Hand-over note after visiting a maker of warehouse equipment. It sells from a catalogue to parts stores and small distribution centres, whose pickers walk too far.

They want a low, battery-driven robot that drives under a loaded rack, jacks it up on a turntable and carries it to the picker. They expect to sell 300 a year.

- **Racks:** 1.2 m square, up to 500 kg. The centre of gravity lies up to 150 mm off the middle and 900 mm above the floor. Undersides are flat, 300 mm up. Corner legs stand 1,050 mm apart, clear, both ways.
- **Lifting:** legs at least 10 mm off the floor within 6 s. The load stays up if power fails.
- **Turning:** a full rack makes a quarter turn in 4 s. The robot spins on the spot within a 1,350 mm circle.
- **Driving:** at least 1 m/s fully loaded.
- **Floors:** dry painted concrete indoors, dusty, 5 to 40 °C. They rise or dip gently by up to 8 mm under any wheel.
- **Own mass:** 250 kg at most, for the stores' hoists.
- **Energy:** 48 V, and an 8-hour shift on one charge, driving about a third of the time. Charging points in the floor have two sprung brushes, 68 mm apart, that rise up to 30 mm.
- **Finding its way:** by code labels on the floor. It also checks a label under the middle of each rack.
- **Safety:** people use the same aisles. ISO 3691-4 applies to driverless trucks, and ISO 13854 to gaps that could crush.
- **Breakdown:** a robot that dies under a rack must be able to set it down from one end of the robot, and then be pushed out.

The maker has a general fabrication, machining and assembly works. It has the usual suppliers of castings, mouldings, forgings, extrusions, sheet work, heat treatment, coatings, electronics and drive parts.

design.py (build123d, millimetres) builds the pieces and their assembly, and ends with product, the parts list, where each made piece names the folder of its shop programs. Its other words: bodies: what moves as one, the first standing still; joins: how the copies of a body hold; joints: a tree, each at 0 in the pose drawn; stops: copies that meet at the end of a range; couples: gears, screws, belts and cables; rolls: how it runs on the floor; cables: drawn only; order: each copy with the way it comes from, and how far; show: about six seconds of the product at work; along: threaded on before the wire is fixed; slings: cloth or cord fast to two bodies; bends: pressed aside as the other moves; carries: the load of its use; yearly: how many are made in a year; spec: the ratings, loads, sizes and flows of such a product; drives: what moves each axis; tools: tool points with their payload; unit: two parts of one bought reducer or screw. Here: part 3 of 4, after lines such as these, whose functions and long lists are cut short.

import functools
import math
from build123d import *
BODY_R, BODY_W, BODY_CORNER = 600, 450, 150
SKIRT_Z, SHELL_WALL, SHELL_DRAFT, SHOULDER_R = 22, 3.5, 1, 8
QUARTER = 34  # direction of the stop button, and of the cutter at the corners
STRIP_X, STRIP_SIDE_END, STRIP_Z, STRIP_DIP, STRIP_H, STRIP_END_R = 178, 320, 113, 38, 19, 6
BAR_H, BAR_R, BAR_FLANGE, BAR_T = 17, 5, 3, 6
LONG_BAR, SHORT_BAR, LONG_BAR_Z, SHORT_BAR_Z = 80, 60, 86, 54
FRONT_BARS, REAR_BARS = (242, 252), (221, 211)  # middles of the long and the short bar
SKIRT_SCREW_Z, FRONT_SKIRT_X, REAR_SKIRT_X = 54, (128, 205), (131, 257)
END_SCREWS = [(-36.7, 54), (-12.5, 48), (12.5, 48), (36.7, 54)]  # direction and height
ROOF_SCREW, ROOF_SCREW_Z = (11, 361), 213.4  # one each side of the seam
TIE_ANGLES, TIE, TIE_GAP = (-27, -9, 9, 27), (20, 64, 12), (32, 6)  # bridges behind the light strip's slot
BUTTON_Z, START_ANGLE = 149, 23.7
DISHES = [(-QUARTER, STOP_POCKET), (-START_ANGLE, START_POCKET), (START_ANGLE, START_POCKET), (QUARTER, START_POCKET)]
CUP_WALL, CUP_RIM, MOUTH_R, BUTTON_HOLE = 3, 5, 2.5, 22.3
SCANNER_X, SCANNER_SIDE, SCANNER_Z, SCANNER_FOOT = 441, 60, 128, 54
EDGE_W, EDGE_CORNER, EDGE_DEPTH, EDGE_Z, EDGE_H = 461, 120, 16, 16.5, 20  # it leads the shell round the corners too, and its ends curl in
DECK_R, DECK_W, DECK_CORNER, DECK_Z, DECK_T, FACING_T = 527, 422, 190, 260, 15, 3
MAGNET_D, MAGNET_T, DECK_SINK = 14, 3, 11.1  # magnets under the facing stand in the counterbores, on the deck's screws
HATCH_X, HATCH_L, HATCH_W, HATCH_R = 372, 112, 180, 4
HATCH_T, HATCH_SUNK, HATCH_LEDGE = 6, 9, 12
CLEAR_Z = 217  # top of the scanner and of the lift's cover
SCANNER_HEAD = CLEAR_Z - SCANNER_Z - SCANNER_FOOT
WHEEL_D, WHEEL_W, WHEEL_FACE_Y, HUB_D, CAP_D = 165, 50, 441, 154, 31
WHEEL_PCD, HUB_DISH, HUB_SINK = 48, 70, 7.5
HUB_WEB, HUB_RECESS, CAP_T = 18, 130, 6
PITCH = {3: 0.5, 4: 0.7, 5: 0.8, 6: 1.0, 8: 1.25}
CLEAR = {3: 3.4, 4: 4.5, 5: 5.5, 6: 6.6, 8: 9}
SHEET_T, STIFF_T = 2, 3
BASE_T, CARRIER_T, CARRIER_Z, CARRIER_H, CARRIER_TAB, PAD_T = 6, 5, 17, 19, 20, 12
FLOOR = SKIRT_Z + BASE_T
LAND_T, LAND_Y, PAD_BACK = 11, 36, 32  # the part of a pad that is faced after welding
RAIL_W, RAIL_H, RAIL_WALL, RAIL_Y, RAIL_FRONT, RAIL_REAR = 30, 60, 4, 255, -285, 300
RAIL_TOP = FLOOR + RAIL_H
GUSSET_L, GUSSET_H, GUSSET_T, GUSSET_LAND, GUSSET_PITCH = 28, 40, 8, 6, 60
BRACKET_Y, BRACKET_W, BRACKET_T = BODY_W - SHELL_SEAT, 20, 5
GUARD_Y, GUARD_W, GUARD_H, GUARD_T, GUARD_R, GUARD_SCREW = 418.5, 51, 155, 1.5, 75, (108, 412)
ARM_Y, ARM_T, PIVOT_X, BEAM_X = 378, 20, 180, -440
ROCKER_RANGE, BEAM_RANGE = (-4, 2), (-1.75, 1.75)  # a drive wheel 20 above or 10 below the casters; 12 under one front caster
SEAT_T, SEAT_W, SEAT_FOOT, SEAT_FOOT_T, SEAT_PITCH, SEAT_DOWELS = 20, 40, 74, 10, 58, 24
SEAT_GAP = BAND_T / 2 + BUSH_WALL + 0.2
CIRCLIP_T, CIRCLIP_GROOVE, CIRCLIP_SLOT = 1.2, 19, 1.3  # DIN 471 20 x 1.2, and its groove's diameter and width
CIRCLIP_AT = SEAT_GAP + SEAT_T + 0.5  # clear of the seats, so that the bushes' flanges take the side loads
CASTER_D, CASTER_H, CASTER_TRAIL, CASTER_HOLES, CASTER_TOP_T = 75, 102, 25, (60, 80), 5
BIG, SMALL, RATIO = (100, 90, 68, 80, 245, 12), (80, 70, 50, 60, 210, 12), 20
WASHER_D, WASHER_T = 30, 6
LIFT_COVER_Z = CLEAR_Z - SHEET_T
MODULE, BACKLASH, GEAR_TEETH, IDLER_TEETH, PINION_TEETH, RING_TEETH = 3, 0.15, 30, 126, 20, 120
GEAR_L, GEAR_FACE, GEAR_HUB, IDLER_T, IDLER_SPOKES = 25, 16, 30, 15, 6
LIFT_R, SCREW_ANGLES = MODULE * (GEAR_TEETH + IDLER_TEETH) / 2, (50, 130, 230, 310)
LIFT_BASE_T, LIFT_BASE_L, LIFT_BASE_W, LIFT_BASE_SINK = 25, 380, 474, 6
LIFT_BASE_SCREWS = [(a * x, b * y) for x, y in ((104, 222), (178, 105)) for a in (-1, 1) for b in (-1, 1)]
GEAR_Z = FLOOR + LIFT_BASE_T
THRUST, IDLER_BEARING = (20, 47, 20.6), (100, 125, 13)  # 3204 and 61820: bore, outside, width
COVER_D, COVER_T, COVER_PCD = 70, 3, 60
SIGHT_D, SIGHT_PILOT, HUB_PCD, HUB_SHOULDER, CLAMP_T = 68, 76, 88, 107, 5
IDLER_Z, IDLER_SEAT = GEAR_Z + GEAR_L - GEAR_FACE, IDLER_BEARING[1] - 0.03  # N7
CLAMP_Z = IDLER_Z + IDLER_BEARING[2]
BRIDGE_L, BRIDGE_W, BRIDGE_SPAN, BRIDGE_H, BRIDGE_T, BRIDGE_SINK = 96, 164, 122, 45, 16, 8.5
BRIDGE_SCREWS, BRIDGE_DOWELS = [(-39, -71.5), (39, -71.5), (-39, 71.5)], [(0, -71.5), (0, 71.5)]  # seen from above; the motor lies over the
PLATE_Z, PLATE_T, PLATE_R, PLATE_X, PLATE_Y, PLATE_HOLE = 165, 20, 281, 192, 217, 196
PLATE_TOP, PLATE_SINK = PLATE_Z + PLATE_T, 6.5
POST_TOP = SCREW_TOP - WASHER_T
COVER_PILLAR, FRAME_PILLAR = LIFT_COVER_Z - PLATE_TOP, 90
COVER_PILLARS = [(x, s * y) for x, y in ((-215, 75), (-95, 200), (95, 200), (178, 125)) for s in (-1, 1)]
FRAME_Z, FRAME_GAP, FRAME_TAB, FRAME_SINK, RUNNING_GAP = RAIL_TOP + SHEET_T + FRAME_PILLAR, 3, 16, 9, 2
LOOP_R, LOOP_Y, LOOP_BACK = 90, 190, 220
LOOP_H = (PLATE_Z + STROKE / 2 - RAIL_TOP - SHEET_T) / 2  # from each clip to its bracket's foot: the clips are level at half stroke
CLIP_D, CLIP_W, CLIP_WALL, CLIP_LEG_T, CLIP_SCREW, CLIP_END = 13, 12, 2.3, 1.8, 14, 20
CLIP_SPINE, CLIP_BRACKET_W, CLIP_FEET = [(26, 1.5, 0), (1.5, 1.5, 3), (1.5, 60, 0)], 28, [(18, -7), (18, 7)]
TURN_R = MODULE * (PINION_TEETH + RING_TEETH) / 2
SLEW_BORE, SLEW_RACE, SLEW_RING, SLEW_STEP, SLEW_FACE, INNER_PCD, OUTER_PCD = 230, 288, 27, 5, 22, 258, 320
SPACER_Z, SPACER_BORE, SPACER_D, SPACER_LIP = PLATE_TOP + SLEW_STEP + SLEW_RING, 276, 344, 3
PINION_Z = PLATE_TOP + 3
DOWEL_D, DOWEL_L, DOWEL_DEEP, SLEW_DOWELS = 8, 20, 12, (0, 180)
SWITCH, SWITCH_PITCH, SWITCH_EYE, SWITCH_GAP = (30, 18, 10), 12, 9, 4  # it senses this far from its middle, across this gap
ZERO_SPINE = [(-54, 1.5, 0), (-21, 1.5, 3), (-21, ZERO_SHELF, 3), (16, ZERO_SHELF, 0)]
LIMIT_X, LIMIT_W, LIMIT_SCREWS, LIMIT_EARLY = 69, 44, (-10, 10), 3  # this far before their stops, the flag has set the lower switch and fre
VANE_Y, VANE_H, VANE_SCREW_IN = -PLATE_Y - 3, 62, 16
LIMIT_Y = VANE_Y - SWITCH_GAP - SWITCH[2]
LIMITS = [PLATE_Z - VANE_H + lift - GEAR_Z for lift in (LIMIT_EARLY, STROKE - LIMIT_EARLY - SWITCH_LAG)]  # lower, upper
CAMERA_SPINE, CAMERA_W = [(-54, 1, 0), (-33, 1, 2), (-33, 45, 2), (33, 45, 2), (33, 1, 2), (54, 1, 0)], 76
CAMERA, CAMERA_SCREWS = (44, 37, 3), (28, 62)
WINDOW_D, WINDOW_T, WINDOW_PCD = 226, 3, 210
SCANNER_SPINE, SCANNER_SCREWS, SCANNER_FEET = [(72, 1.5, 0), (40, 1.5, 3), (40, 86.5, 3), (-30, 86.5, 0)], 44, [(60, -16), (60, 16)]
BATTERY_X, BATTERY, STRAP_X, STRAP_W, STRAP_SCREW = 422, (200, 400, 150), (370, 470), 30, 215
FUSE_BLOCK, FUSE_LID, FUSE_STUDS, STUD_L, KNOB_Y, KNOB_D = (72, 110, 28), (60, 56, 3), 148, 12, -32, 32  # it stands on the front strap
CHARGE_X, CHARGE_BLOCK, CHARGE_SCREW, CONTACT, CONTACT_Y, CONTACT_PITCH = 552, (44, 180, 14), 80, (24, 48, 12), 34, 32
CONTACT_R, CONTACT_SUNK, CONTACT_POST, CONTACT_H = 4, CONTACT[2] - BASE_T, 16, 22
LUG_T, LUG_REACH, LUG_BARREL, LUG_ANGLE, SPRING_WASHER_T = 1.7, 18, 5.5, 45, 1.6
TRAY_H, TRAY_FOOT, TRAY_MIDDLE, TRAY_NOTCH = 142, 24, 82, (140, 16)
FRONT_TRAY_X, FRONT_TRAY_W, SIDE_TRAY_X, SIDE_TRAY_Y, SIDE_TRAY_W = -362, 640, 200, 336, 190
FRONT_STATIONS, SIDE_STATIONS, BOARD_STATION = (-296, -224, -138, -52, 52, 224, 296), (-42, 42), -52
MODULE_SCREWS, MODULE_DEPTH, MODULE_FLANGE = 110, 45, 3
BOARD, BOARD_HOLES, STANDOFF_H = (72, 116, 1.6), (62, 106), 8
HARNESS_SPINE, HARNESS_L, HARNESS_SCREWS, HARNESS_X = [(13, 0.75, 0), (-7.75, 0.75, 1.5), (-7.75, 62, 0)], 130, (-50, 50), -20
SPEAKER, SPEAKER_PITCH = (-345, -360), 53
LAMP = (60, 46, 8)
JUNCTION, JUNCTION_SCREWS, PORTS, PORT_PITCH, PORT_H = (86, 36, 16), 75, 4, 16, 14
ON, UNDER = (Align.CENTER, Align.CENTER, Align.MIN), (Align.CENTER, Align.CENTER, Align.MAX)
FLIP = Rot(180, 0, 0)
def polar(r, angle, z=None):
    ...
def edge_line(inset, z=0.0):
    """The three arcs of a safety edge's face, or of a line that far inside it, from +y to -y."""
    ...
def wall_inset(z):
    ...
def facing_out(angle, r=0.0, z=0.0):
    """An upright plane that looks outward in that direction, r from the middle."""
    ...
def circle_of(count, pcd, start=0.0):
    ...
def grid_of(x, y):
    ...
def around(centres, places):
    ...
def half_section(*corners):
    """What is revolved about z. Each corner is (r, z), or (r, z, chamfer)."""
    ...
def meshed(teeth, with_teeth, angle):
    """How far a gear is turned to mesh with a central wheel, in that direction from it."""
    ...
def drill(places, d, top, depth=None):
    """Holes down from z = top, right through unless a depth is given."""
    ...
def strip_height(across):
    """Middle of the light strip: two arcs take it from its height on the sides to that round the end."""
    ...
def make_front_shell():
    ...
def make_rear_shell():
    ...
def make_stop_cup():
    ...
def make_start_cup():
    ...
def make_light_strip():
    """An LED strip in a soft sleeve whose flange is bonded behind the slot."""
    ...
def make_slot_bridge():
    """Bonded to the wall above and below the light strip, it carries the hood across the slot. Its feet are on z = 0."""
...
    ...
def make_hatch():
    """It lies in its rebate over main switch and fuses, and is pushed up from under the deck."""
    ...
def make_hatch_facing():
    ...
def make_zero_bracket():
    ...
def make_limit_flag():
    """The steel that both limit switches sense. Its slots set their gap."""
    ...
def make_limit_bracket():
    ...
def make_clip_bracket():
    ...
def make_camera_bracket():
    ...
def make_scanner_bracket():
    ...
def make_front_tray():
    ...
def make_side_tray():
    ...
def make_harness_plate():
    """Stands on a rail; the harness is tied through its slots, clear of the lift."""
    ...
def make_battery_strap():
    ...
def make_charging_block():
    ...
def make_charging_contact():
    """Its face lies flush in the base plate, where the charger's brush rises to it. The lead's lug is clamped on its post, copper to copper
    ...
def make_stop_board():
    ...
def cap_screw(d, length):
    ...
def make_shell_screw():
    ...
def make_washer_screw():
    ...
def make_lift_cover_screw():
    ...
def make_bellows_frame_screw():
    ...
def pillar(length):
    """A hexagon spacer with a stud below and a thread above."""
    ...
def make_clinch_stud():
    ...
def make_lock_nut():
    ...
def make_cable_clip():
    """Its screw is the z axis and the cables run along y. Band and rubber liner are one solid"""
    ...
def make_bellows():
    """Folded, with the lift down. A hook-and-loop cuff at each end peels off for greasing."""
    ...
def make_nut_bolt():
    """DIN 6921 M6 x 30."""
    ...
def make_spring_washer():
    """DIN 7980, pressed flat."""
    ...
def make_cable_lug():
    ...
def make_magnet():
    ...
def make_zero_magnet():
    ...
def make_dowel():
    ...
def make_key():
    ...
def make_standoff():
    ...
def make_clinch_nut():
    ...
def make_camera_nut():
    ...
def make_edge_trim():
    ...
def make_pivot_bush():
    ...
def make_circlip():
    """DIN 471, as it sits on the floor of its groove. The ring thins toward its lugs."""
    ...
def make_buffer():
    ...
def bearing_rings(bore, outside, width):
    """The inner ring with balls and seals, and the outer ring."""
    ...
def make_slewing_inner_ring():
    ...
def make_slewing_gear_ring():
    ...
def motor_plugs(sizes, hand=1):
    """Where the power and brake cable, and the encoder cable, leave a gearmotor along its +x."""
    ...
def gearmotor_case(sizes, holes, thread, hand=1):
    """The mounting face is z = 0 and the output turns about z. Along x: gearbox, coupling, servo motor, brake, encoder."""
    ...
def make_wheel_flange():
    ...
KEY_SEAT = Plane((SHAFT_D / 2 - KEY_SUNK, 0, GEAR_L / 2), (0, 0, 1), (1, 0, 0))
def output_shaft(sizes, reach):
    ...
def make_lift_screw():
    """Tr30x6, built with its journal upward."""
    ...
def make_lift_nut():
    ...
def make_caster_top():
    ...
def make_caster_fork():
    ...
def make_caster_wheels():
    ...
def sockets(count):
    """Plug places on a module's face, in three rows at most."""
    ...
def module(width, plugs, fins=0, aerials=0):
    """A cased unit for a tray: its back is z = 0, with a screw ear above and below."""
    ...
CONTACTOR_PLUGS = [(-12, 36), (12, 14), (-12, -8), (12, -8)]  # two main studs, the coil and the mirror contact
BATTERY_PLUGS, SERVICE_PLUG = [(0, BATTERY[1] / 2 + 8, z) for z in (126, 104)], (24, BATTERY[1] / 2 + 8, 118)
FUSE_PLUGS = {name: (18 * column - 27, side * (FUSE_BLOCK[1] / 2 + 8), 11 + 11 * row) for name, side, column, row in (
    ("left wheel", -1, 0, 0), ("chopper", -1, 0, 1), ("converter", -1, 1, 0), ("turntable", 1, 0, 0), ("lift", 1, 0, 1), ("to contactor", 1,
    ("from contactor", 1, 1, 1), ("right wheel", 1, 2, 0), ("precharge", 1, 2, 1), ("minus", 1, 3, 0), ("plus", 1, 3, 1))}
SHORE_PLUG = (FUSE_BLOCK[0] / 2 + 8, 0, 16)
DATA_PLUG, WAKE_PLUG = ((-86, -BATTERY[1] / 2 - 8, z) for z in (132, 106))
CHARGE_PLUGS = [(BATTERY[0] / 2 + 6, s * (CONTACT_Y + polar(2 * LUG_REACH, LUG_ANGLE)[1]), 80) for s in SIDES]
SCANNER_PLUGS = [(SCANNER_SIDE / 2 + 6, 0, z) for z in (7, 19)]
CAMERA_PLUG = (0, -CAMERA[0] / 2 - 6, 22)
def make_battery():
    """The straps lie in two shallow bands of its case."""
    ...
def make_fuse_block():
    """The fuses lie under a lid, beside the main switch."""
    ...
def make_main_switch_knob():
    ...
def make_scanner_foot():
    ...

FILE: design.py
def make_scanner_head():
    with BuildPart() as head:
        with BuildSketch():
            RectangleRounded(SCANNER_SIDE, SCANNER_SIDE, 3)
        extrude(amount=4)
        revolve(half_section((0, 4), (22, 4), (27, SCANNER_HEAD - 8), (27, SCANNER_HEAD, 2), (0, SCANNER_HEAD)))
        with Locations([(x, y, 4) for x, y in grid_of(SCANNER_SIDE - 10, SCANNER_SIDE - 10)]):  # the heads of its four screws
            Cylinder(2.25, 1.5, align=ON)
    return head.part


def make_camera():
    side, height, base = CAMERA
    with BuildPart() as camera:
        Box(side, CAMERA_W, base, align=ON)
        Box(side, side, height, align=ON)
        fillet(camera.edges().filter_by(Axis.Z), 3)
        revolve(half_section((0, height), (20, height), (20, height + 3), (12, height + 3), (12, height + 6, 1), (8, height + 6), (0, height + 4)))  # lamp ring and lens
        with Locations(CAMERA_PLUG):
            Box(12, 7, 12, align=(Align.CENTER, Align.MIN, Align.CENTER))
        drill(grid_of(*CAMERA_SCREWS), CLEAR[3], base)
    return camera.part


def make_proximity_switch():
    with BuildPart() as switch:
        Box(*SWITCH, align=ON)
        fillet(switch.edges().filter_by(Axis.Z), 1.5)
        drill(SWITCH_HOLES, 3.2, SWITCH[2])
        drill(SWITCH_HOLES, 6, SWITCH[2], 3.5)
    return switch.part


def port(column, side):
    """A shell's leads plug into one row (1), the harness into the other (-1)."""
    return (column - (PORTS - 1) / 2) * PORT_PITCH, side * JUNCTION[1] / 4, JUNCTION[2] + PORT_H


def make_junction_box():
    with BuildPart() as box:
        Box(*JUNCTION, align=ON)
        fillet(box.edges().filter_by(Axis.Z), 4)
        with Locations([port(column, side) for column in range(PORTS) for side in SIDES]):
            Cylinder(6, PORT_H, align=UNDER)
        drill(JUNCTION_HOLES, CLEAR[4], JUNCTION[2])
        drill(JUNCTION_HOLES, 8, JUNCTION[2], JUNCTION[2] - 4)
    return box.part


def make_speaker():
    with BuildPart() as speaker:
        with BuildSketch():
            RectangleRounded(66, 66, 6)
        extrude(amount=2)
        revolve(half_section((0, 2), (30, 2), (24, 19), (22.5, 19), (22.5, 33, 1), (0, 33)))
        revolve(half_section((0, 0), (26, 0), (8, 14), (0, 11)), mode=Mode.SUBTRACT)
        drill(grid_of(SPEAKER_PITCH, SPEAKER_PITCH), 3.6, 2)
    return speaker.part


def make_lamp():
    with BuildPart() as lamp:
        with BuildSketch():
            RectangleRounded(*LAMP[:2], 4)
        extrude(amount=-LAMP[2])
    return lamp.part


STOP_COLLAR, STOP_COLLAR_H, STOP_HEAD, STOP_HEAD_H, STOP_RISE, STOP_TRAVEL, STOP_DEEP, LEGEND_T = 29.5, 11, 30, 19, 39, 5, 47, 0.5
START_HEAD, START_HEAD_H, START_BUTTON, START_TRAVEL, START_DEEP, BARREL = 25, 2.2, 17, 3, 37, 22


def make_stop_body():
    with BuildPart() as body:
        revolve(half_section((0, -13), (BARREL / 2, -13), (BARREL / 2, 0), (STOP_COLLAR / 2, 0), (STOP_COLLAR / 2, STOP_COLLAR_H, 1), (0, STOP_COLLAR_H)))
        drill([(0, 0)], 18.2, STOP_COLLAR_H, STOP_TRAVEL + 3)
    return body.part


def make_stop_head():
    with BuildPart() as head:
        with Locations((0, 0, STOP_RISE)):
            Cylinder(STOP_HEAD / 2, STOP_HEAD_H, align=UNDER)
        fillet(head.edges().group_by(Axis.Z)[-1], STOP_HEAD_H / 4)
        fillet(head.edges().group_by(Axis.Z)[0], 1.5)
        with Locations((0, 0, STOP_COLLAR_H - 3)):
            Cylinder(9, STOP_RISE - STOP_COLLAR_H, align=ON)
    return head.part


def make_stop_legend():
    with BuildPart() as ring:
        Cylinder(19, LEGEND_T, align=UNDER)
        drill([(0, 0)], BUTTON_HOLE, 0)
    return ring.part


def make_stop_nut():
    with BuildPart() as nut:
        with BuildSketch(Plane.XY.offset(-CUP_WALL - LEGEND_T)):
            Circle(14.5)
            with PolarLocations(14.5, 12):
                Circle(1.5, mode=Mode.SUBTRACT)
            Circle(BARREL / 2, mode=Mode.SUBTRACT)
        extrude(amount=-6)
    return nut.part


def make_stop_contacts():
    with BuildPart() as contacts:
        with Locations((0, 0, -13)):
            Box(STOP_COLLAR, STOP_COLLAR, 6, align=UNDER)
        with Locations([(s * 5, 0, -STOP_DEEP) for s in SIDES]):
            Box(9.7, 38, STOP_DEEP - 19, align=ON)
    return contacts.part

def make_start_body():
    with BuildPart() as body:
        revolve(half_section((0, -30), (10, -30), (10, -16), (BARREL / 2, -16), (BARREL / 2, 0), (START_HEAD / 2, 0), (START_HEAD / 2, START_HEAD_H, 0.8), (0, START_HEAD_H)))
        with Locations([(x, y, -30) for x, y in [(0, 0), *circle_of(4, 11)]]):
            Box(0.5, 2.8, START_DEEP - 30, align=UNDER)
        drill([(0, 0)], START_BUTTON + 0.2, START_HEAD_H, START_TRAVEL + 2.5)
    return body.part


def make_start_button():
    with BuildPart() as button:
        revolve(half_section((0, START_HEAD_H - 2.5), (START_BUTTON / 2, START_HEAD_H - 2.5), (START_BUTTON / 2, START_HEAD_H + 0.3, 0.25), (0, START_HEAD_H + 0.3)))
    return button.part


def make_key_barrel():
    """The key is out."""
    with BuildPart() as barrel:
        add(make_start_button())
        with Locations((0, 0, START_HEAD_H)):
            Box(1.6, 8, 3, mode=Mode.SUBTRACT)
    return barrel.part


def make_service_socket():
    """With its cap on."""
    with BuildPart() as socket:
        revolve(half_section((0, -START_DEEP), (10, -START_DEEP, 1), (10, -16), (BARREL / 2, -16), (BARREL / 2, 0), (START_HEAD / 2, 0), (START_HEAD / 2, START_HEAD_H, 0.8),
                             (BARREL / 2, START_HEAD_H), (BARREL / 2, 6, 1), (0, 6)))
    return socket.part


def make_start_nut():
    with BuildPart() as nut:
        with BuildSketch(Plane.XY.offset(-CUP_WALL)):
            RegularPolygon(12.5, 6, major_radius=False)
            Circle(BARREL / 2, mode=Mode.SUBTRACT)
        extrude(amount=-3)
    return nut.part


# ---------------------------------------------------------------- assembly

def at(places, points, z=0.0, turn=Location()):
    """Each point of each place, at that height of the place."""
    return [place * Pos(x, y, z) * turn for place in places for x, y in points]


def on_side(x, z, side):
    """The outer face of a side wall, which leans in by its draft."""
    lean = math.radians(SHELL_DRAFT)
    return Plane((x, side * (BODY_W - wall_inset(z)), z), (1, 0, 0), (0, side * math.cos(lean), math.sin(lean))).location


def behind_strip(angle):
    """The inner face of an end wall in that direction, level with the light strip, as a bridge's flat feet meet it."""
    z = strip_height(polar(BODY_R, abs(angle) - QUARTER)[1])
    inner = BODY_R - wall_inset(z) - SHELL_WALL
    return facing_out(angle, math.sqrt(inner ** 2 - (TIE[0] / 2) ** 2), z).location * Rot(-SHELL_DRAFT, 0, 0)


HERE, MIDDLE = [Location()], [(0, 0)]
ENDS = [Rot(0, 0, 180), Location()]  # front, rear
SEATS = [pivot * Rot(0, a, 0) * Pos(0, 0, -SEAT_GAP) for pivot in PIVOTS for a in (0, 180)]
WHEELS = at(AXLES, MIDDLE, WHEEL_OUT)
GEARS = [Pos(polar(LIFT_R, a, GEAR_Z)) * Rot(0, 0, meshed(GEAR_TEETH, IDLER_TEETH, a)) for a in (*SCREW_ANGLES, 0)]
PINION = Pos(-TURN_R, 0, PINION_Z) * Rot(0, 0, meshed(PINION_TEETH, RING_TEETH, 180))
LIFT_MOTOR = Plane((LIFT_R, 0, GEAR_Z + BRIDGE_H), (0, 1, 0), (0, 0, -1)).location
TURN_MOTOR = Plane((-TURN_R, 0, PLATE_Z), (0, 1, 0), (0, 0, 1)).location
BRIDGE = Pos(LIFT_R, 0, GEAR_Z + BRIDGE_H) * FLIP
WASHERS = [*at(GEARS[:4], MIDDLE, -THRUST[2], FLIP), GEARS[4] * FLIP, PINION * Pos(0, 0, GEAR_L), *at(HERE, POSTS, FLOOR, FLIP), *at(HERE, POSTS, POST_TOP)]
SHELF_Z = CLAMP_Z + CLAMP_T + CAMERA_SPINE[2][1]
CAMERAS = [Pos(0, 0, SHELF_Z + SHEET_T / 2), Pos(0, 0, SHELF_Z - SHEET_T / 2) * Rot(0, 180, 0)]  # up, down
SWITCHES = [*(Plane((LIMIT_X, LIMIT_Y, GEAR_Z + up), (-1, 0, 0), (0, 1, 0)).location for up in LIMITS),
            ZERO * Pos(0, 0, PLATE_TOP + ZERO_SPINE[-1][1] + STIFF_T / 2) * Rot(0, 0, 180)]  # lowered, raised, turntable zero
SCANNER, PACK = Pos(-SCANNER_X, 0, SCANNER_Z), Pos(BATTERY_X, 0, FLOOR)
FUSES = Pos(STRAP_X[0], 0, FLOOR + BATTERY[2])
KNOB = FUSES * Pos(0, KNOB_Y, FUSE_BLOCK[2])
CLIPS = [place * Plane((0, 0, LOOP_H - CLIP_SCREW), (0, 0, 1), (-1, 0, 0)).location for place in CLIP_BRACKETS]
SLOTS = [tray * UPRIGHT.location * Pos(u, TRAY_MIDDLE) for tray, row in zip(TRAYS, (FRONT_STATIONS, SIDE_STATIONS, SIDE_STATIONS)) for u in row]
CHOPPER, LEFT_DRIVE, CONVERTER, STOP_BOARD, SAFETY, RIGHT_DRIVE, CONTACTOR, CONTROLLER, NETWORK, TURN_DRIVE, LIFT_DRIVE = SLOTS
MODULES, MODULE_HOLES = [slot for slot in SLOTS if slot is not STOP_BOARD], [(0, s * MODULE_SCREWS / 2) for s in SIDES]
GUSSETS = [pad * Plane((s * GUSSET_PITCH / 2 + GUSSET_T / 2, reach, PAD_T), (0, -1, 0), (-1, 0, 0)).location for pad, reach in zip(PADS, PAD_REACH) for s in SIDES]
CUPS = [facing_out(angle, BODY_R - CUP_WALL - pocket[3], BUTTON_Z).location for angle, pocket in DISHES]
STOP, (START, KEY_SWITCH, SERVICE) = CUPS[0] * Pos(0, 0, CUP_WALL + LEGEND_T), at(CUPS[1:], MIDDLE, CUP_WALL)
TIES = [end * behind_strip(angle) for end in ENDS for angle in TIE_ANGLES]
LUGS = [Pos(CHARGE_X, s * CONTACT_Y, SKIRT_Z + CONTACT_H) * Rot(0, 0, s * LUG_ANGLE) for s in SIDES]
DOWELS = [*at([Pos(LIFT_R, 0)], BRIDGE_DOWELS, GEAR_Z), *at(HERE, SLEW_PINS, PLATE_TOP + DOWEL_DEEP - DOWEL_L / 2), *at(PADS, PAD_DOWELS, LAND_T)]
BARS = [(end * long, end * short, side) for end, (long, short) in ((-1, FRONT_BARS), (1, REAR_BARS)) for side in SIDES]
LAMPS = [on_side(short, (LONG_BAR_Z + SHORT_BAR_Z) / 2, side) * Pos(0, 0, -BAR_T) for _, short, side in BARS]
SKIRT_SCREWS = [Plane((x, side * (BODY_W - wall_inset(SKIRT_SCREW_Z - 3)), SKIRT_SCREW_Z), z_dir=(0, side, 0)).location for x, side in SKIRT]
NOSE_SCREWS = [end * facing_out(angle, BODY_R - wall_inset(z - 3), z).location for end in ENDS for angle, z in END_SCREWS]
HATCH_Z = DECK_Z + DECK_T - HATCH_SUNK

if __name__ == "__main__":
    side_rail, cross_rail, rocker_pad, carrier, shell_bracket = make_side_rail(), make_cross_rail(), make_rocker_pad(), make_edge_carrier(), make_shell_bracket()
    guard, buffer, arm, caster_plate, pin, seat = make_wheel_guard(), make_buffer(), make_rocker_arm(), make_caster_plate(), make_pivot_pin(), make_bearing_seat()
    bush, flange, hub, tread, cap = make_pivot_bush(), make_wheel_flange(), make_wheel_hub(), make_wheel_tread(), make_wheel_cap()
    caster_top, caster_fork, caster_wheels = make_caster_top(), make_caster_fork(), make_caster_wheels()
    (thrust_inner, thrust_outer), (idler_inner, idler_outer) = bearing_rings(*THRUST), bearing_rings(*IDLER_BEARING)
    cover, spindle, nut, gear, key, washer = make_bearing_cover(), make_lift_screw(), make_lift_nut(), make_screw_gear(), make_key(), make_end_washer()
    post, guide, dowel, washer_screw, shell_screw = make_guide_post(), make_guide_bush(), make_dowel(), make_washer_screw(), make_shell_screw()
    camera, switch, side_tray, harness_plate, strap = make_camera(), make_proximity_switch(), make_side_tray(), make_harness_plate(), make_battery_strap()
    servo_drive, standoff, contact = module(76, sockets(7), fins=8), make_standoff(), make_charging_contact()
    edge, strip, long_bar, short_bar, lamp = make_safety_edge(), make_light_strip(), make_long_bar(), make_short_bar(), make_lamp()
    gusset, clinch_nut, camera_nut, junction_box = make_gusset(), make_clinch_nut(), make_camera_nut(), make_junction_box()
    stay, slot_bridge, nut_bolt, magnet, lug, spring_washer = make_seam_stay(), make_slot_bridge(), make_nut_bolt(), make_magnet(), make_cable_lug(), make_spring_washer()
    start_cup, start_body, start_nut = make_start_cup(), make_start_body(), make_start_nut()
    cover_pillar, frame_pillar, cover_screw, frame_screw = pillar(COVER_PILLAR), pillar(FRAME_PILLAR), make_lift_cover_screw(), make_bellows_frame_screw()
    clip_bracket, clip, stud, lock_nut, circlip = make_clip_bracket(), make_cable_clip(), make_clinch_stud(), make_lock_nut(), make_circlip()
    assembly = Compound(children=[
        Pos(0, 0, SKIRT_Z) * make_base_plate(),  # Base plate-1
        *[Pos(RAIL_X, s * RAIL_Y, FLOOR + RAIL_H / 2) * side_rail for s in SIDES],  # Side rail
        *[Pos(x, 0, FLOOR + RAIL_H / 2) * Rot(0, 0, 90) * cross_rail for x in (RAIL_FRONT, RAIL_REAR)],  # Cross rail
        *[place * rocker_pad for place in PADS[:2]],  # Rocker pad
        PADS[2] * make_beam_pad(),  # Beam pad-1
        *[place * gusset for place in GUSSETS],  # Gusset
        *[end * Pos(0, 0, CARRIER_Z) * carrier for end in ENDS],  # Edge carrier
        *[Pos(x, side * BRACKET_Y, FLOOR) * Rot(0, 0, 90 * side) * shell_bracket for x, side in SKIRT],  # Shell bracket
        *[place * buffer for place in at(PADS, PAD_BUFFERS, LAND_T)],  # Buffer

        *[pivot * Pos(-PIVOT_X, 0, -ARM_T / 2) * arm for pivot in PIVOTS[:2]],  # Rocker arm
        PIVOTS[2] * Pos(0, 0, -ARM_T / 2) * make_caster_beam(),  # Caster beam-1
        *[Pos(x, y, CASTER_H) * Rot(0, 0, 180 * (x * y < 0)) * caster_plate for x, y in CASTERS],  # Caster plate
        *[pivot * pin for pivot in PIVOTS],  # Pivot pin
        *[place * seat for place in SEATS],  # Bearing seat
        *[place * bush for place in SEATS],  # Pivot bush
        *[place * circlip for place in at(SEATS, MIDDLE, SEAT_GAP - CIRCLIP_AT - CIRCLIP_SLOT, Rot(0, 0, 180))],  # Circlip
        *[place * cap_screw(8, 20) for place in at(PADS, PAD_SCREWS, LAND_T + SEAT_FOOT_T)],  # Seat screw
        AXLES[0] * gearmotor_case(BIG, BIG_HOLES, 8, -1),  # Left wheel motor-1
        AXLES[1] * gearmotor_case(BIG, BIG_HOLES, 8),  # Right wheel motor-1
        AXLES[0] * flange,  # Left wheel flange-1
        AXLES[1] * flange,  # Right wheel flange-1
        *[place * cap_screw(8, 35) for place in at(AXLES, BIG_HOLES, ARM_T)],  # Gearbox screw
        *[place * hub for place in WHEELS],  # Wheel hub
        *[place * tread for place in WHEELS],  # Wheel tread
        *[place * cap for place in at(WHEELS, MIDDLE, WHEEL_W - CAP_T)],  # Wheel cap
        *[place * cap_screw(6, 20) for place in at(WHEELS, circle_of(6, WHEEL_PCD), WHEEL_W - HUB_SINK)],  # Wheel screw
        *[place * caster_top for place in at(HERE, CASTERS)],  # Caster top
        *[place * caster_fork for place in at(HERE, CASTERS)],  # Caster fork
        *[Pos(x + CASTER_TRAIL, y, CASTER_D / 2) * Rot(90, 0, 0) * caster_wheels for x, y in CASTERS],  # Caster wheels
        *[place * cap_screw(8, 16) for place in at(HERE, around(CASTERS, grid_of(*CASTER_HOLES)), CASTER_H - CASTER_TOP_T, FLIP)],  # Caster screw
        *[Rot(0, 0, 90 - 90 * s) * Pos(0, GUARD_Y, FLOOR) * guard for s in SIDES],  # Wheel guard
        *[Rot(0, 0, 90 * s) * Pos(ROOF_SCREW[1], 0, FLOOR + GUARD_H) * stay for s in SIDES],  # Seam stay
        *[place * cap_screw(5, 8) for place in at(HERE, GUARD_SCREWS, FLOOR + GUARD_T)],  # Guard screw

        Pos(0, 0, FLOOR) * make_lift_base(),  # Lift base-1
        *[place * cap_screw(6, 25) for place in at(HERE, LIFT_BASE_SCREWS, GEAR_Z - LIFT_BASE_SINK)],  # Lift base screw
        *[place * thrust_inner for place in at(HERE, SCREWS, GEAR_Z - THRUST[2])],  # Screw bearing inner ring
        *[place * thrust_outer for place in at(HERE, SCREWS, GEAR_Z - THRUST[2])],  # Screw bearing outer ring
        *[place * cover for place in at(HERE, SCREWS, GEAR_Z)],  # Bearing cover
        *[place * cap_screw(4, 10) for place in at(HERE, around(SCREWS, COVER_HOLES), GEAR_Z + COVER_T)],  # Cover screw
        *[place * spindle for place in at(GEARS[:4], MIDDLE, GEAR_L, FLIP)],  # Lift screw
        *[Pos(x, y, PLATE_Z) * Rot(0, 0, 180 * (y < 0)) * nut for x, y in SCREWS],  # Lift nut
        *[place * gear for place in GEARS],  # Screw gear
        *[place * KEY_SEAT.location * key for place in (*GEARS, PINION)],  # Key
        *[place * washer for place in WASHERS],  # End washer
        *[place * washer_screw for place in at(WASHERS, MIDDLE, WASHER_T - 0.03)],  # Washer screw
        Pos(0, 0, GEAR_Z) * make_idler_hub(),  # Idler hub-1
        Pos(0, 0, IDLER_Z) * idler_inner,  # Idler bearing inner ring-1
        Pos(0, 0, IDLER_Z) * idler_outer,  # Idler bearing outer ring-1
        Pos(0, 0, IDLER_Z) * make_idler_gear(),  # Idler gear-1
        Pos(0, 0, CLAMP_Z) * make_clamp_ring(),  # Clamp ring-1
        *[Pos(x, y, CLAMP_Z + CLAMP_T + SHEET_T * (k % 2 == 0)) * cap_screw(5, 40) for k, (x, y) in enumerate(HUB_HOLES)],  # Hub screw
        BRIDGE * make_motor_bridge(),  # Motor bridge-1
        *[place * cap_screw(8, 60) for place in at([Pos(LIFT_R, 0)], BRIDGE_SCREWS, GEAR_Z + BRIDGE_H)],  # Bridge screw
        *[place * dowel for place in at(DOWELS, MIDDLE, -DOWEL_L / 2)],  # Dowel
        LIFT_MOTOR * gearmotor_case(BIG, BIG_HOLES, 8),  # Lift motor-1
        GEARS[4] * Pos(0, 0, BRIDGE_H) * FLIP * output_shaft(BIG, BRIDGE_H - GEAR_L),  # Lift motor shaft-1
        *[place * cap_screw(8, 20) for place in at([BRIDGE], BRIDGE_HOLES, BRIDGE_T - BRIDGE_SINK)],  # Lift motor screw
        *[place * post for place in at(HERE, POSTS, GEAR_Z)],  # Guide post
        *[place * guide for place in at(HERE, POSTS, PLATE_Z)],  # Guide bush
        Pos(0, 0, RAIL_TOP) * make_gear_cover(),  # Gear cover-1
        Pos(0, 0, PLATE_Z) * make_lift_plate(),  # Lift plate-1
        *[place * cap_screw(6, 30) for place in at(HERE, around(POSTS, GUIDE_HOLES), PLATE_TOP)],  # Plate screw
        *[place * nut_bolt for place in at(HERE, around(SCREWS, NUT_BOLTS), PLATE_TOP)],  # Flange bolt
        Pos(0, 0, PLATE_TOP) * make_camera_window(),  # Camera window-1
        *[place * cap_screw(4, 10) for place in at(HERE, WINDOW_HOLES, PLATE_TOP + WINDOW_T)],  # Window screw
        *[place * clip_bracket for place in CLIP_BRACKETS],  # Clip bracket
        *[place * cap_screw(4, 10) for place in at(CLIP_BRACKETS, CLIP_FEET, STIFF_T)],  # Clip bracket screw
        *[place * clip for place in CLIPS],  # Cable clip
        *[place * cap_screw(5, 8) for place in at(CLIPS, MIDDLE, CLIP_LEG_T)],  # Clip screw
        *[place * frame_pillar for place in at(HERE, FRAME_PILLARS, RAIL_TOP + SHEET_T)],  # Frame pillar
        Pos(0, 0, FRAME_Z) * make_bellows_frame(),  # Bellows frame-1
        *[place * frame_screw for place in at(HERE, FRAME_PILLARS, FRAME_Z + STIFF_T - 0.02)],  # Bellows frame screw
        Pos(0, 0, FRAME_Z + STIFF_T) * make_bellows(),  # Bellows-1
        *[place * cover_pillar for place in at(HERE, COVER_PILLARS, PLATE_TOP)],  # Cover pillar
        Pos(0, 0, LIFT_COVER_Z) * make_lift_cover(),  # Lift cover-1
        *[place * cover_screw for place in at(HERE, COVER_PILLARS, CLEAR_Z)],  # Lift cover screw

        TURN_MOTOR * gearmotor_case(SMALL, SMALL_HOLES, 6),  # Turntable motor-1
        PINION * Pos(0, 0, PLATE_Z - PINION_Z) * output_shaft(SMALL, PINION_Z - PLATE_Z),  # Turntable motor shaft-1
        *[place * cap_screw(6, 25) for place in at([TURN_MOTOR], TURN_HOLES, PLATE_T - PLATE_SINK)],  # Turntable motor screw
        PINION * make_turntable_pinion(),  # Turntable pinion-1
        Pos(0, 0, PLATE_TOP) * make_slewing_inner_ring(),  # Slewing inner ring-1
        Pos(0, 0, PLATE_TOP + SLEW_STEP) * make_slewing_gear_ring(),  # Slewing gear ring-1
        *[place * cap_screw(8, 35) for place in at(HERE, INNER_HOLES, PLATE_TOP + SLEW_RING - 9)],  # Ring screw
        Pos(0, 0, SPACER_Z) * make_spacer_ring(),  # Spacer ring-1
        Pos(0, 0, DECK_Z) * make_deck(),  # Deck-1
        *[place * cap_screw(8, 60) for place in at(HERE, OUTER_HOLES, DECK_Z + DECK_T - DECK_SINK)],  # Deck screw
        Pos(0, 0, DECK_Z + DECK_T) * make_deck_facing(),  # Deck facing-1
        *[place * magnet for place in at(HERE, OUTER_HOLES, DECK_Z + DECK_T - DECK_SINK + 8)],  # Magnet
        Pos(HATCH_X, 0, HATCH_Z) * make_hatch(),  # Hatch-1
        Pos(HATCH_X, 0, HATCH_Z + HATCH_T) * make_hatch_facing(),  # Hatch facing-1
        Pos(*ZERO_EYE[0], DECK_Z) * make_zero_magnet(),  # Zero magnet-1
        Pos(LIMIT_X, VANE_Y, PLATE_Z) * Rot(0, 0, 90) * FLIP * make_limit_flag(),  # Limit flag-1
        *[place * cap_screw(4, 10) for place in at(HERE, VANE_FEET, PLATE_Z - SHEET_T, FLIP)],  # Flag screw

        ZERO * Pos(0, 0, PLATE_TOP) * make_zero_bracket(),  # Zero bracket-1
        Pos(LIMIT_X, LIMIT_Y, GEAR_Z) * Rot(0, 0, 90) * make_limit_bracket(),  # Limit bracket-1
        Pos(-SCANNER_X, 0, FLOOR + PAD_T) * make_scanner_bracket(),  # Scanner bracket-1
        *[place * cap_screw(5, 12) for place in (*at(HERE, LIMIT_FEET, GEAR_Z + STIFF_T), *at(HERE, ZERO_FEET, PLATE_TOP + STIFF_T), *at([Pos(-SCANNER_X, 0)], SCANNER_FEET, FLOOR + PAD_T + STIFF_T))],  # Bracket screw
        *[place * switch for place in SWITCHES[:2]],  # Proximity switch
        SWITCHES[2] * switch,  # Zero switch-1
        *[place * cap_screw(3, 10) for place in at(SWITCHES, SWITCH_HOLES, SWITCH[2] - 3.5)],  # Switch screw
        Pos(0, 0, CLAMP_Z + CLAMP_T) * make_camera_bracket(),  # Camera bracket-1
        *[place * camera for place in CAMERAS],  # Camera
        *[place * cap_screw(3, 12) for place in at(CAMERAS[:1], grid_of(*CAMERA_SCREWS), CAMERA[2])],  # Camera screw
        *[place * camera_nut for place in at(CAMERAS[1:], grid_of(*CAMERA_SCREWS), CAMERA[2])],  # Camera nut
        SCANNER * make_scanner_foot(),  # Scanner foot-1
        SCANNER * Pos(0, 0, SCANNER_FOOT) * make_scanner_head(),  # Scanner head-1
        *[place * cap_screw(3, 10) for place in at([SCANNER], grid_of(SCANNER_SCREWS, SCANNER_SCREWS), -STIFF_T, FLIP)],  # Scanner screw

        TRAYS[0] * make_front_tray(),  # Front tray-1
        *[place * side_tray for place in TRAYS[1:]],  # Side tray
        *[place * cap_screw(5, 8) for place in at(HERE, TRAY_HOLES, FLOOR + SHEET_T)],  # Tray screw
        *[slot * servo_drive for slot in (LEFT_DRIVE, RIGHT_DRIVE, TURN_DRIVE, LIFT_DRIVE)],  # Servo drive
        CONVERTER * module(72, sockets(5), fins=7),  # Converter-1
        CONTACTOR * module(44, CONTACTOR_PLUGS),  # Contactor-1
        CHOPPER * module(44, sockets(2)[1:], fins=5),  # Brake chopper-1
        SAFETY * module(72, sockets(13)),  # Safety controller-1
        CONTROLLER * module(80, sockets(11)),  # Controller-1
        NETWORK * module(76, sockets(5), aerials=2),  # Network unit-1
        *[place * cap_screw(4, 8) for place in at(MODULES, MODULE_HOLES, MODULE_FLANGE)],  # Module screw
        *[place * clinch_nut for place in (*at(MODULES, MODULE_HOLES, -SHEET_T, FLIP), *at(HERE, GEAR_COVER_NUTS, RAIL_TOP, FLIP))],  # Clinch nut
        TRAYS[0] * make_edge_trim(),  # Edge trim-1
        *[place * standoff for place in at([STOP_BOARD], grid_of(*BOARD_HOLES), -SHEET_T)],  # Standoff
        STOP_BOARD * Pos(0, 0, STANDOFF_H) * make_stop_board(),  # Stop board-1
        *[place * cap_screw(3, 8) for place in at([STOP_BOARD], grid_of(*BOARD_HOLES), STANDOFF_H + BOARD[2])],  # Board screw
        *[place * harness_plate for place in HARNESS],  # Harness plate
        *[place * cap_screw(4, 8) for place in at(HARNESS, [(0, v) for v in HARNESS_SCREWS], GUARD_T)],  # Harness screw
        *[place * junction_box for place in BOXES],  # Junction box
        *[place * cap_screw(4, 10) for place in at(BOXES, JUNCTION_HOLES, 4)],  # Junction screw
        Pos(*SPEAKER, FLOOR) * make_speaker(),  # Speaker-1
        *[place * cap_screw(3, 8) for place in at([Pos(*SPEAKER)], grid_of(SPEAKER_PITCH, SPEAKER_PITCH), FLOOR + 2)],  # Speaker screw

        Pos(CHARGE_X, 0, FLOOR) * make_charging_block(),  # Charging block-1
        *[place * contact for place in at([Pos(CHARGE_X, 0)], CONTACTS, SKIRT_Z)],  # Charging contact
        *[place * cap_screw(5, 20) for place in at([Pos(CHARGE_X, 0)], CHARGE_HOLES, FLOOR + CHARGE_BLOCK[2])],  # Block screw
        *[place * cap_screw(5, 16) for place in at([Pos(CHARGE_X, 0)], around(CONTACTS, CONTACT_HOLES), FLOOR + CHARGE_BLOCK[2])],  # Charging screw
        *[place * lug for place in LUGS],  # Cable lug
        *[place * spring_washer for place in at(LUGS, MIDDLE, LUG_T)],  # Spring washer
        *[place * cap_screw(6, 16) for place in at(LUGS, MIDDLE, LUG_T + SPRING_WASHER_T)],  # Terminal screw
        PACK * make_battery(),  # Battery-1
        *[Pos(x, 0, FLOOR) * Rot(0, 0, 90) * strap for x in STRAP_X],  # Battery strap
        *[place * cap_screw(5, 8) for place in at(HERE, STRAP_HOLES, FLOOR + SHEET_T)],  # Strap screw
        *[place * stud for place in at([FUSES], STUD_HOLES, -SHEET_T)],  # Clinch stud
        FUSES * make_fuse_block(),  # Fuse block-1
        KNOB * make_main_switch_knob(),  # Main switch knob-1
        *[place * lock_nut for place in at([FUSES], STUD_HOLES, MODULE_FLANGE)],  # Lock nut

        *[end * edge for end in ENDS],  # Safety edge
        ENDS[0] * make_front_shell(),  # Front shell-1
        ENDS[1] * make_rear_shell(),  # Rear shell-1
        *[place * shell_screw for place in (*SKIRT_SCREWS, *NOSE_SCREWS)],  # Shell screw
        *[place * shell_screw for place in at(HERE, grid_of(2 * ROOF_SCREW[0], 2 * ROOF_SCREW[1]), ROOF_SCREW_Z)],  # Roof screw
        *[end * strip for end in ENDS],  # Light strip
        *[place * slot_bridge for place in TIES],  # Slot bridge
        *[on_side(x, LONG_BAR_Z, side) * long_bar for x, _, side in BARS],  # Long bar
        *[on_side(x, SHORT_BAR_Z, side) * short_bar for _, x, side in BARS],  # Short bar
        *[place * lamp for place in LAMPS],  # Lamp
        CUPS[0] * make_stop_cup(),  # Stop cup-1
        *[place * start_cup for place in CUPS[1:]],  # Start cup
        STOP * make_stop_body(),  # Stop button body-1
        STOP * make_stop_head(),  # Stop button head-1
        STOP * make_stop_legend(),  # Stop button legend-1
        STOP * make_stop_nut(),  # Stop button nut-1
        STOP * make_stop_contacts(),  # Stop button contacts-1
        START * start_body,  # Start button body-1
        START * make_start_button(),  # Start button-1
        START * start_nut,  # Start button nut-1
        KEY_SWITCH * start_body,  # Key switch body-1
        KEY_SWITCH * make_key_barrel(),  # Key switch barrel-1
        KEY_SWITCH * start_nut,  # Key switch nut-1
        SERVICE * make_service_socket(),  # Service socket-1
        SERVICE * start_nut,  # Service socket nut-1
    ])


# ---------------------------------------------------------------- cables

def spot(place, point=(0, 0, 0)):
    return tuple(round(v, 2) for v in (place * Pos(*point)).position)


def way_of(place, way=(0, 0, 1)):
    return [round(v, 4) for v in (place * Pos(*way)).position - place.position]


def cable(d, colour, *corners):
    """A run through its corners, each rounded to 3.5 diameters. A corner is a point of the frame, or (body, point)."""
    bodies, points = zip(*((c[0], Vector(c[1])) if isinstance(c[0], str) else ("frame", Vector(c)) for c in corners))
    legs = [b - a for a, b in zip(points, points[1:])]
    entry = lambda body, point, leg: [body, [round(v, 1) for v in point], [round(v, 3) for v in leg.normalized()]]
    through = [entry(bodies[0], points[0], legs[0])]
    for k in range(1, len(legs)):
        before, after = legs[k - 1], legs[k]
        back = min(max(3.5 * d * math.tan(math.radians(before.get_angle(after)) / 2), d),
                   before.length * (0.95 if k == 1 else 0.49), after.length * (0.95 if k == len(legs) - 1 else 0.49))
        through += [entry(bodies[k], points[k] - before.normalized() * back, before), entry(bodies[k], points[k] + after.normalized() * back, after)]
    return {"d": d, "finish": colour + " rubber", "through": [*through, entry(bodies[-1], points[-1], legs[-1])]}


def lane_height(lane):
    return RAIL_TOP + 12 + 8 * (lane // 2)


def along_rails(start, end, rails, lane):
    """From start square onto a rail, along those rails in one lane of the harness, and square off to end."""
    out, z = 8 * (lane % 2) - 1, lane_height(lane)
    lines = {"left": (1, -RAIL_Y - out), "right": (1, RAIL_Y + out), "front": (0, RAIL_FRONT - out), "rear": (0, RAIL_REAR + 7)}
    onto = lambda point, name: tuple(lines[name][1] if k == lines[name][0] else v for k, v in enumerate(point))
    rails = rails.split()
    return [start, onto(start, rails[0]), *(onto(onto((0, 0, z), a), b) for a, b in zip(rails, rails[1:])), onto(end, rails[-1]), end]


def plug(slot, number):
    places = CONTACTOR_PLUGS if slot is CONTACTOR else sockets(13 if slot is SAFETY else 11 if slot is CONTROLLER else 9)
    return spot(slot, (*places[number], MODULE_DEPTH))


TERMINALS = {name: (u, v) for name, u, v in (("supply", -22, 42), ("safety", 14, 42), ("left wheel", -18, 26), ("right wheel", 14, 26),
                                             ("turntable", -18, 10), ("lift", 14, 10), ("precharge", -22, -6))}


def terminal(name):
    return spot(STOP_BOARD, (*TERMINALS[name], STANDOFF_H + BOARD[2]))


def wheel_cables(k):
    """Power and encoder of a wheel motor, each in a free, level bow that follows the rocker."""
    side, rocker, slot = SIDES[k], ("left rocker", "right rocker")[k], (LEFT_DRIVE, RIGHT_DRIVE)[k]
    for lane, (d, colour, number) in enumerate(((8, "orange", 2 * k), (5, "green", 1))):
        start, end = spot(AXLES[k], motor_plugs(BIG, side)[1 - lane]), plug(slot, number if lane else 2 - number)
        x = RAIL_FRONT + 1 - 8 * lane
        yield cable(d, colour, (rocker, start), (rocker, (x, start[1], start[2])), (x, end[1], end[2]), end)


def lift_cables():
    for lane, (d, colour) in enumerate(((8, "orange"), (5, "green"))):
        start, end = spot(LIFT_MOTOR, motor_plugs(BIG)[lane]), plug(LIFT_DRIVE, 1 + lane)
        yield cable(d, colour, start, *((x, RAIL_Y + 10, z) for x, _, z in (start, end)), end)


def through_loop(d, colour, out, up, corners, end, lane):
    """Through those corners of the lift to its clip, round the loop, and from the frame's clip to end. It lies that far out and up in both clips."""
    r, low, high = LOOP_R + out, PLATE_Z - LOOP_H + up, RAIL_TOP + SHEET_T + LOOP_H + up
    rising = cable(d, colour, *(("lift", p) for p in (*corners, (corners[-1][0], LOOP_BACK + 6 - out, corners[-1][2]), (-r, LOOP_BACK - out, low), (-r, LOOP_Y - CLIP_W / 2, low))))
    standing = cable(d, colour, *along_rails((r, LOOP_Y - CLIP_W / 2, high), end, "right", lane))
    loop = [[body, [round(v, 1) for v in Vector(0, LOOP_Y - CLIP_W / 2) + polar(r, angle, z)], [round(v, 3) for v in polar(1, angle + 90, 0)]]
            for body, angle, z in (("lift", 225, low), ("frame", 315, high))]
    return {**rising, "through": [*rising["through"], *loop, *standing["through"]]}


def turntable_cables():
    """Power, encoder and zero switch. The lift's clip goes from 30 below the frame's to 30 above it, so their loop keeps its length, and bows out 2 on the way."""
    encoder, power = (spot(TURN_MOTOR, place) for place in motor_plugs(SMALL))
    zero, under = spot(SWITCHES[2], (-SWITCH[0] / 2, 0, SWITCH[2] / 2)), PLATE_Z - 20
    yield through_loop(8, "orange", 0, 2.5, [power], plug(TURN_DRIVE, 1), 1)
    yield through_loop(5, "green", 0, -4, [encoder], plug(TURN_DRIVE, 2), 0)
    yield through_loop(3, "black", 4.5, -2, [zero, (*ZERO_CABLE, zero[2]), (*ZERO_CABLE, under), (-160, -55, under), (-160, 60, under), (-183, 110, under)], plug(TURN_DRIVE, 6), 1)


def sensor_cables():
    for k in (0, 1):
        x, y, z = start = spot(SWITCHES[k], (-SWITCH[0] / 2, 0, SWITCH[2] / 2))
        yield cable(3, "black", start, *along_rails((x + 20, y, z), plug(CONTROLLER, 6 + k), "left", k))
        x, y, z = start = spot(CAMERAS[k], CAMERA_PLUG)
        yield cable(5, "blue", start, (0, -62, z), (-30, -105, 130 - 12 * k), *along_rails((-104, -205, 130 - 12 * k), plug(NETWORK, 3 + k), "left", k))
    yield cable(5, "yellow", *along_rails(spot(SCANNER, SCANNER_PLUGS[0]), plug(SAFETY, 0), "front", 1))
    yield cable(5, "blue", *along_rails(spot(SCANNER, SCANNER_PLUGS[1]), plug(NETWORK, 2), "front left", 7))


def into_port(box, column, side, height):
    """From that height straight down into a port of a junction box."""
    x, y, z = spot(BOXES[box], port(column, side))
    return [(x, y, height), (x, y, z)]


def shell_cables():
    """A shell's leads run under its roof and under the bellows' frame, and down into their junction box."""
    inner, roof, under = BODY_W - SHELL_WALL - 4.5, 194, FRAME_Z - 6
    yield cable(5, "yellow", spot(STOP, (5, 0, -STOP_DEEP)), spot(STOP, (5, 0, -STOP_DEEP - 30)), (350, -262, under), (300, -262, under), *into_port(1, 1, 1, under))
    yield cable(4, "grey", spot(START, (0, 0, -START_DEEP)), spot(START, (0, 0, -START_DEEP - 20)), (400, -250, under), (300, -250, under), *into_port(1, 2, 1, under))
    yield cable(4, "grey", spot(KEY_SWITCH, (0, 0, -START_DEEP)), spot(KEY_SWITCH, (0, 0, -START_DEEP - 20)), (490, 216, roof), (490, -210, roof),
                (400, -242, under), (305, -242, under), *into_port(1, 3, 1, under))
    yield cable(4, "white", (300, -inner, STRIP_Z), (300, -420, STRIP_Z), (300, -420, under), (300, -290, under), *into_port(1, 0, 1, under))
    yield cable(4, "white", (-300, -inner, STRIP_Z), (-300, -410, STRIP_Z), (-300, -410, 164), (-300, -300, 164), *into_port(0, 0, 1, 164))
    for box, column, d, colour, end, rails, lane in ((1, 1, 5, "yellow", plug(SAFETY, 1), "left front", 12), (1, 2, 4, "grey", plug(SAFETY, 2), "left front", 10),
                                                     (1, 3, 4, "grey", plug(SAFETY, 12), "left front", 14), (1, 0, 4, "white", plug(CONTROLLER, 5), "left", 1),
                                                     (0, 0, 4, "white", plug(CONTROLLER, 4), "left", 3)):
        above, socket = into_port(box, column, -1, 146)
        yield cable(d, colour, socket, *along_rails(above, end, rails, lane))
    x, y, z = start = spot(BOXES[1], (JUNCTION[0] / 2 - 14, -JUNCTION[1] / 2, 10))
    end = spot(PACK, WAKE_PLUG)
    yield cable(3, "grey", start, (x, end[1] - 18, z), (end[0], end[1] - 18, end[2]), end)


def edge_cables():
    """The rear one lies on the floor plate, under the rocker and through the tray's notch."""
    middle = edge_line(EDGE_DEPTH / 2, EDGE_Z + EDGE_H - 4)[-1]
    rear = [tuple(middle @ 1 + (middle % 1) * out) for out in (0, 16)]
    front, low, notch = [(-x, y, z) for x, y, z in rear], FLOOR + 4, SIDE_TRAY_X + TRAY_NOTCH[0] / 2 - 8
    yield cable(4, "yellow", *front, (front[1][0], -400, 58), (front[1][0], -320, 58), *along_rails((0, -280, 110), plug(SAFETY, 4), "front", 3)[1:])
    yield cable(4, "yellow", *rear, (rear[1][0], -350, low), (notch, -350, low), (notch, -280, low), (notch, -280, 110),
                *along_rails((notch - 26, 0, 110), plug(SAFETY, 5), "left front", 2)[1:])


def lamp_cables():
    inner = BODY_W - SHELL_WALL - 4.5
    for lamp_place, (_, x, side) in zip(LAMPS, BARS):
        for u, colour in ((-3, "red"), (3, "black")):
            end = spot(lamp_place, (u, 0, -LAMP[2]))
            yield cable(1.6, colour, (x + u, side * inner, STRIP_Z), (x + u, side * 428, STRIP_Z), (x + u, side * 428, end[2]), end)


def from_fuses(name, end, rails, lane):
    """Over the battery's edge and down into a lane of the harness, which it leaves on a slant for a plug at the front tray's ends."""
    x, y, z = start = spot(FUSES, FUSE_PLUGS[name])
    _, *run = along_rails((x, y, lane_height(lane)), end, rails, lane)
    if "front" in rails and abs(end[1]) > RAIL_Y - RAIL_W:
        run[1] = (RAIL_FRONT + 25, *run[1][1:])
    return [start, (x, math.copysign(BATTERY[1] / 2 + 5, y), z), *run]


def supply_cables():
    for k, (colour, pole) in enumerate((("red", "plus"), ("black", "minus"))):
        start, end = spot(PACK, BATTERY_PLUGS[k]), spot(FUSES, FUSE_PLUGS[pole])
        yield cable(7, colour, start, *((x, start[1] + 36 - 8 * k, z) for x, _, z in (start, end)), end)
        start, corner = (spot(LUGS[k], (n * LUG_REACH, 0, LUG_BARREL / 2)) for n in (1, 2))
        end = spot(PACK, CHARGE_PLUGS[k])
        yield cable(6, colour, start, corner, (*corner[:2], end[2]), end)
    lower, upper = ([spot(SERVICE, (0, v, -START_DEEP - back)) for back in (0, 20)] for v in (-3, 3))
    x, y, z = end = spot(FUSES, SHORE_PLUG)
    yield cable(6, "black", *lower, spot(PACK, SERVICE_PLUG))
    yield cable(6, "black", *upper, (x + 30, 225, z), (x + 30, y, z), end)
    for d, colour, name, end, rails, lane in (
            (7, "red", "to contactor", plug(CONTACTOR, 0), "right front", 10), (7, "red", "from contactor", plug(CONTACTOR, 1), "right front", 11),
            (7, "black", "left wheel", plug(LEFT_DRIVE, 0), "left front", 8), (7, "black", "right wheel", plug(RIGHT_DRIVE, 2), "right front", 8),
            (7, "black", "turntable", plug(TURN_DRIVE, 0), "right", 12), (7, "black", "lift", plug(LIFT_DRIVE, 0), "right", 13),
            (7, "black", "chopper", plug(CHOPPER, 1), "left front", 9), (5, "black", "converter", plug(CONVERTER, 3), "left front", 6),
            (4, "black", "precharge", terminal("precharge"), "right front", 9)):
        yield cable(d, colour, *from_fuses(name, end, rails, lane))
    yield cable(4, "black", *along_rails(plug(CONVERTER, 2), terminal("supply"), "front", 1))
    yield cable(4, "black", *along_rails(plug(CONVERTER, 4), plug(SAFETY, 8), "front", 0))
    yield cable(5, "black", *along_rails(plug(CONVERTER, 1), plug(CONTROLLER, 0), "front left", 13))
    yield cable(4, "black", *along_rails(plug(CONVERTER, 0), plug(NETWORK, 1), "front left", 11))


def safety_cables():
    yield cable(5, "yellow", *along_rails(plug(SAFETY, 3), terminal("safety"), "front", 0))
    for k in (0, 1):  # coil and mirror contact; left and right wheel's speed
        yield cable(4, "yellow", *along_rails(plug(SAFETY, 6 + k), plug(CONTACTOR, 2 + k), "front", k))
        yield cable(4, "green", *along_rails(plug(SAFETY, 10 + k), plug((LEFT_DRIVE, RIGHT_DRIVE)[k], 6), "front", k))
    for name, drive, rails, lane in (("left wheel", LEFT_DRIVE, "front", 1), ("right wheel", RIGHT_DRIVE, "front", 0),
                                     ("turntable", TURN_DRIVE, "front right", 6), ("lift", LIFT_DRIVE, "front right", 7)):
        yield cable(5, "yellow", *along_rails(terminal(name), plug(drive, 5), rails, lane))


def signal_cables():
    yield cable(4, "violet", *along_rails(plug(CONTROLLER, 1), plug(LIFT_DRIVE, 4), "left rear right", 5))
    yield cable(4, "violet", *along_rails(plug(LIFT_DRIVE, 3), plug(TURN_DRIVE, 4), "right", 1))
    yield cable(4, "violet", *along_rails(plug(TURN_DRIVE, 3), plug(RIGHT_DRIVE, 4), "right front", 5))
    yield cable(4, "violet", *along_rails(plug(RIGHT_DRIVE, 3), plug(LEFT_DRIVE, 4), "front", 1))
    yield cable(4, "violet", *along_rails(spot(PACK, DATA_PLUG), plug(CONTROLLER, 10), "left", 15))
    yield cable(5, "blue", *along_rails(plug(CONTROLLER, 2), plug(NETWORK, 0), "left", 1))
    yield cable(3, "grey", *along_rails(plug(SAFETY, 9), plug(CONTROLLER, 9), "front left", 0))
    yield cable(3, "grey", (*SPEAKER, FLOOR + 33), (*SPEAKER, 104), (-300, -335, 104), *along_rails((-262, 0, 104), plug(CONTROLLER, 3), "left", 1)[1:])


# ---------------------------------------------------------------- product

def copies(name, first, last=None):
    return [f"{name}-{n}" for n in range(first, (last or first) + 1)]


def share(name, each, k):
    """The k-th set of copies, where each set has that many."""
    return copies(name, each * k + 1, each * (k + 1))


def made(material, finish, *names):
    return {name: {"folder": name.lower().replace(" ", "_"), "material": material, "finish": finish} for name in names}


def standard(size, *names, **words):
    return {name: {"bought": size, **words} for name in names}


def unit(title, material, finish, grams, threads=(), **words):
    return {"bought": title, "material": material, "finish": finish, "grams": grams, **({"threads": list(threads)} if threads else {}), **words}


def tapped(places, d, top, bottom, male=False, pitch=None):
    return [{"male": male, "d": d, "pitch": pitch or PITCH[d], "from": [round(x, 3), round(y, 3), top], "to": [round(x, 3), round(y, 3), bottom]} for x, y in places]


def put(names, way=(0, 0, 1), travel=60, **words):
    return {"put": [names] if isinstance(names, str) else names, "from": list(way), "travel": travel, **words}


def group(name, first, *steps):
    return {"group": name, "steps": [{"put": [first] if isinstance(first, str) else first}, *steps]}


def hinge(name, on, moves, point, axis, **words):
    return {"name": name, "type": "hinge", "on": on, "moves": moves, "at": list(point), "axis": list(axis), **words}


DOWN, HANDS, PIVOTED = (0, 0, -1), ("left", "right"), ("left rocker", "right rocker", "beam")
WHEEL_MOTORS, FLANGES = [f"{hand.title()} wheel motor-1" for hand in HANDS], [f"{hand.title()} wheel flange-1" for hand in HANDS]
ARMS, CASTER_ON = ["Rocker arm-1", "Rocker arm-2", "Caster beam-1"], (0, 1, 2, 2)
PAD_NAMES, RANGES = ["Rocker pad-1", "Rocker pad-2", "Beam pad-1"], [ROCKER_RANGE, ROCKER_RANGE, BEAM_RANGE]
SHELLS, STEEL, ALLOY, BLUE = ["Front shell-1", "Rear shell-1"], "mild steel S235", "aluminium 6061-T6", "#1d4696 paint"
SERVO = "servo gearmotor 48 V {} W 3000 rpm, brake, 17-bit absolute encoder, hypoid gearbox 20:1, {}"
LEFT_SERVO, RIGHT_SERVO = (SERVO.format(750, f"wheel flange, {hand} hand") for hand in HANDS)
LIFT_SERVO, TURN_SERVO = SERVO.format(750, "keyed shaft 20"), SERVO.format(400, "keyed shaft 20")
LEAD_SCREW, CASTER = "lead screw Tr30x6 with machined end and flanged bronze nut with grease nipple, 15 kN", "twin-wheel swivel caster 75 mm, polyurethane, 300 kg"
SLEWING = "four-point slewing bearing 230 x 366 x 32, sealed, outer gear module 3, 120 teeth"
THRUST_BEARING, THIN_BEARING = "double-row angular ball bearing 3204-2RS, 20 x 47 x 20.6", "thin section ball bearing 61820-2RS, 100 x 125 x 13"
LASER_SCANNER = "safety laser scanner 24 V 4 W, 270 degrees, two safe outputs, switchable fields, Ethernet"
STOP_BUTTON, START_SWITCH = "emergency stop switch for a 22 mm hole, head 30, twist release, 2 NC, 24 V 3 A", "green lit push button switch for a 22 mm hole, momentary, 2 NO, 24 V 5 A"
LOCK_SWITCH = "key switch for a 22 mm hole, two positions with detents and a third with spring return, 2 NO and 1 NC, 24 V 3 A"
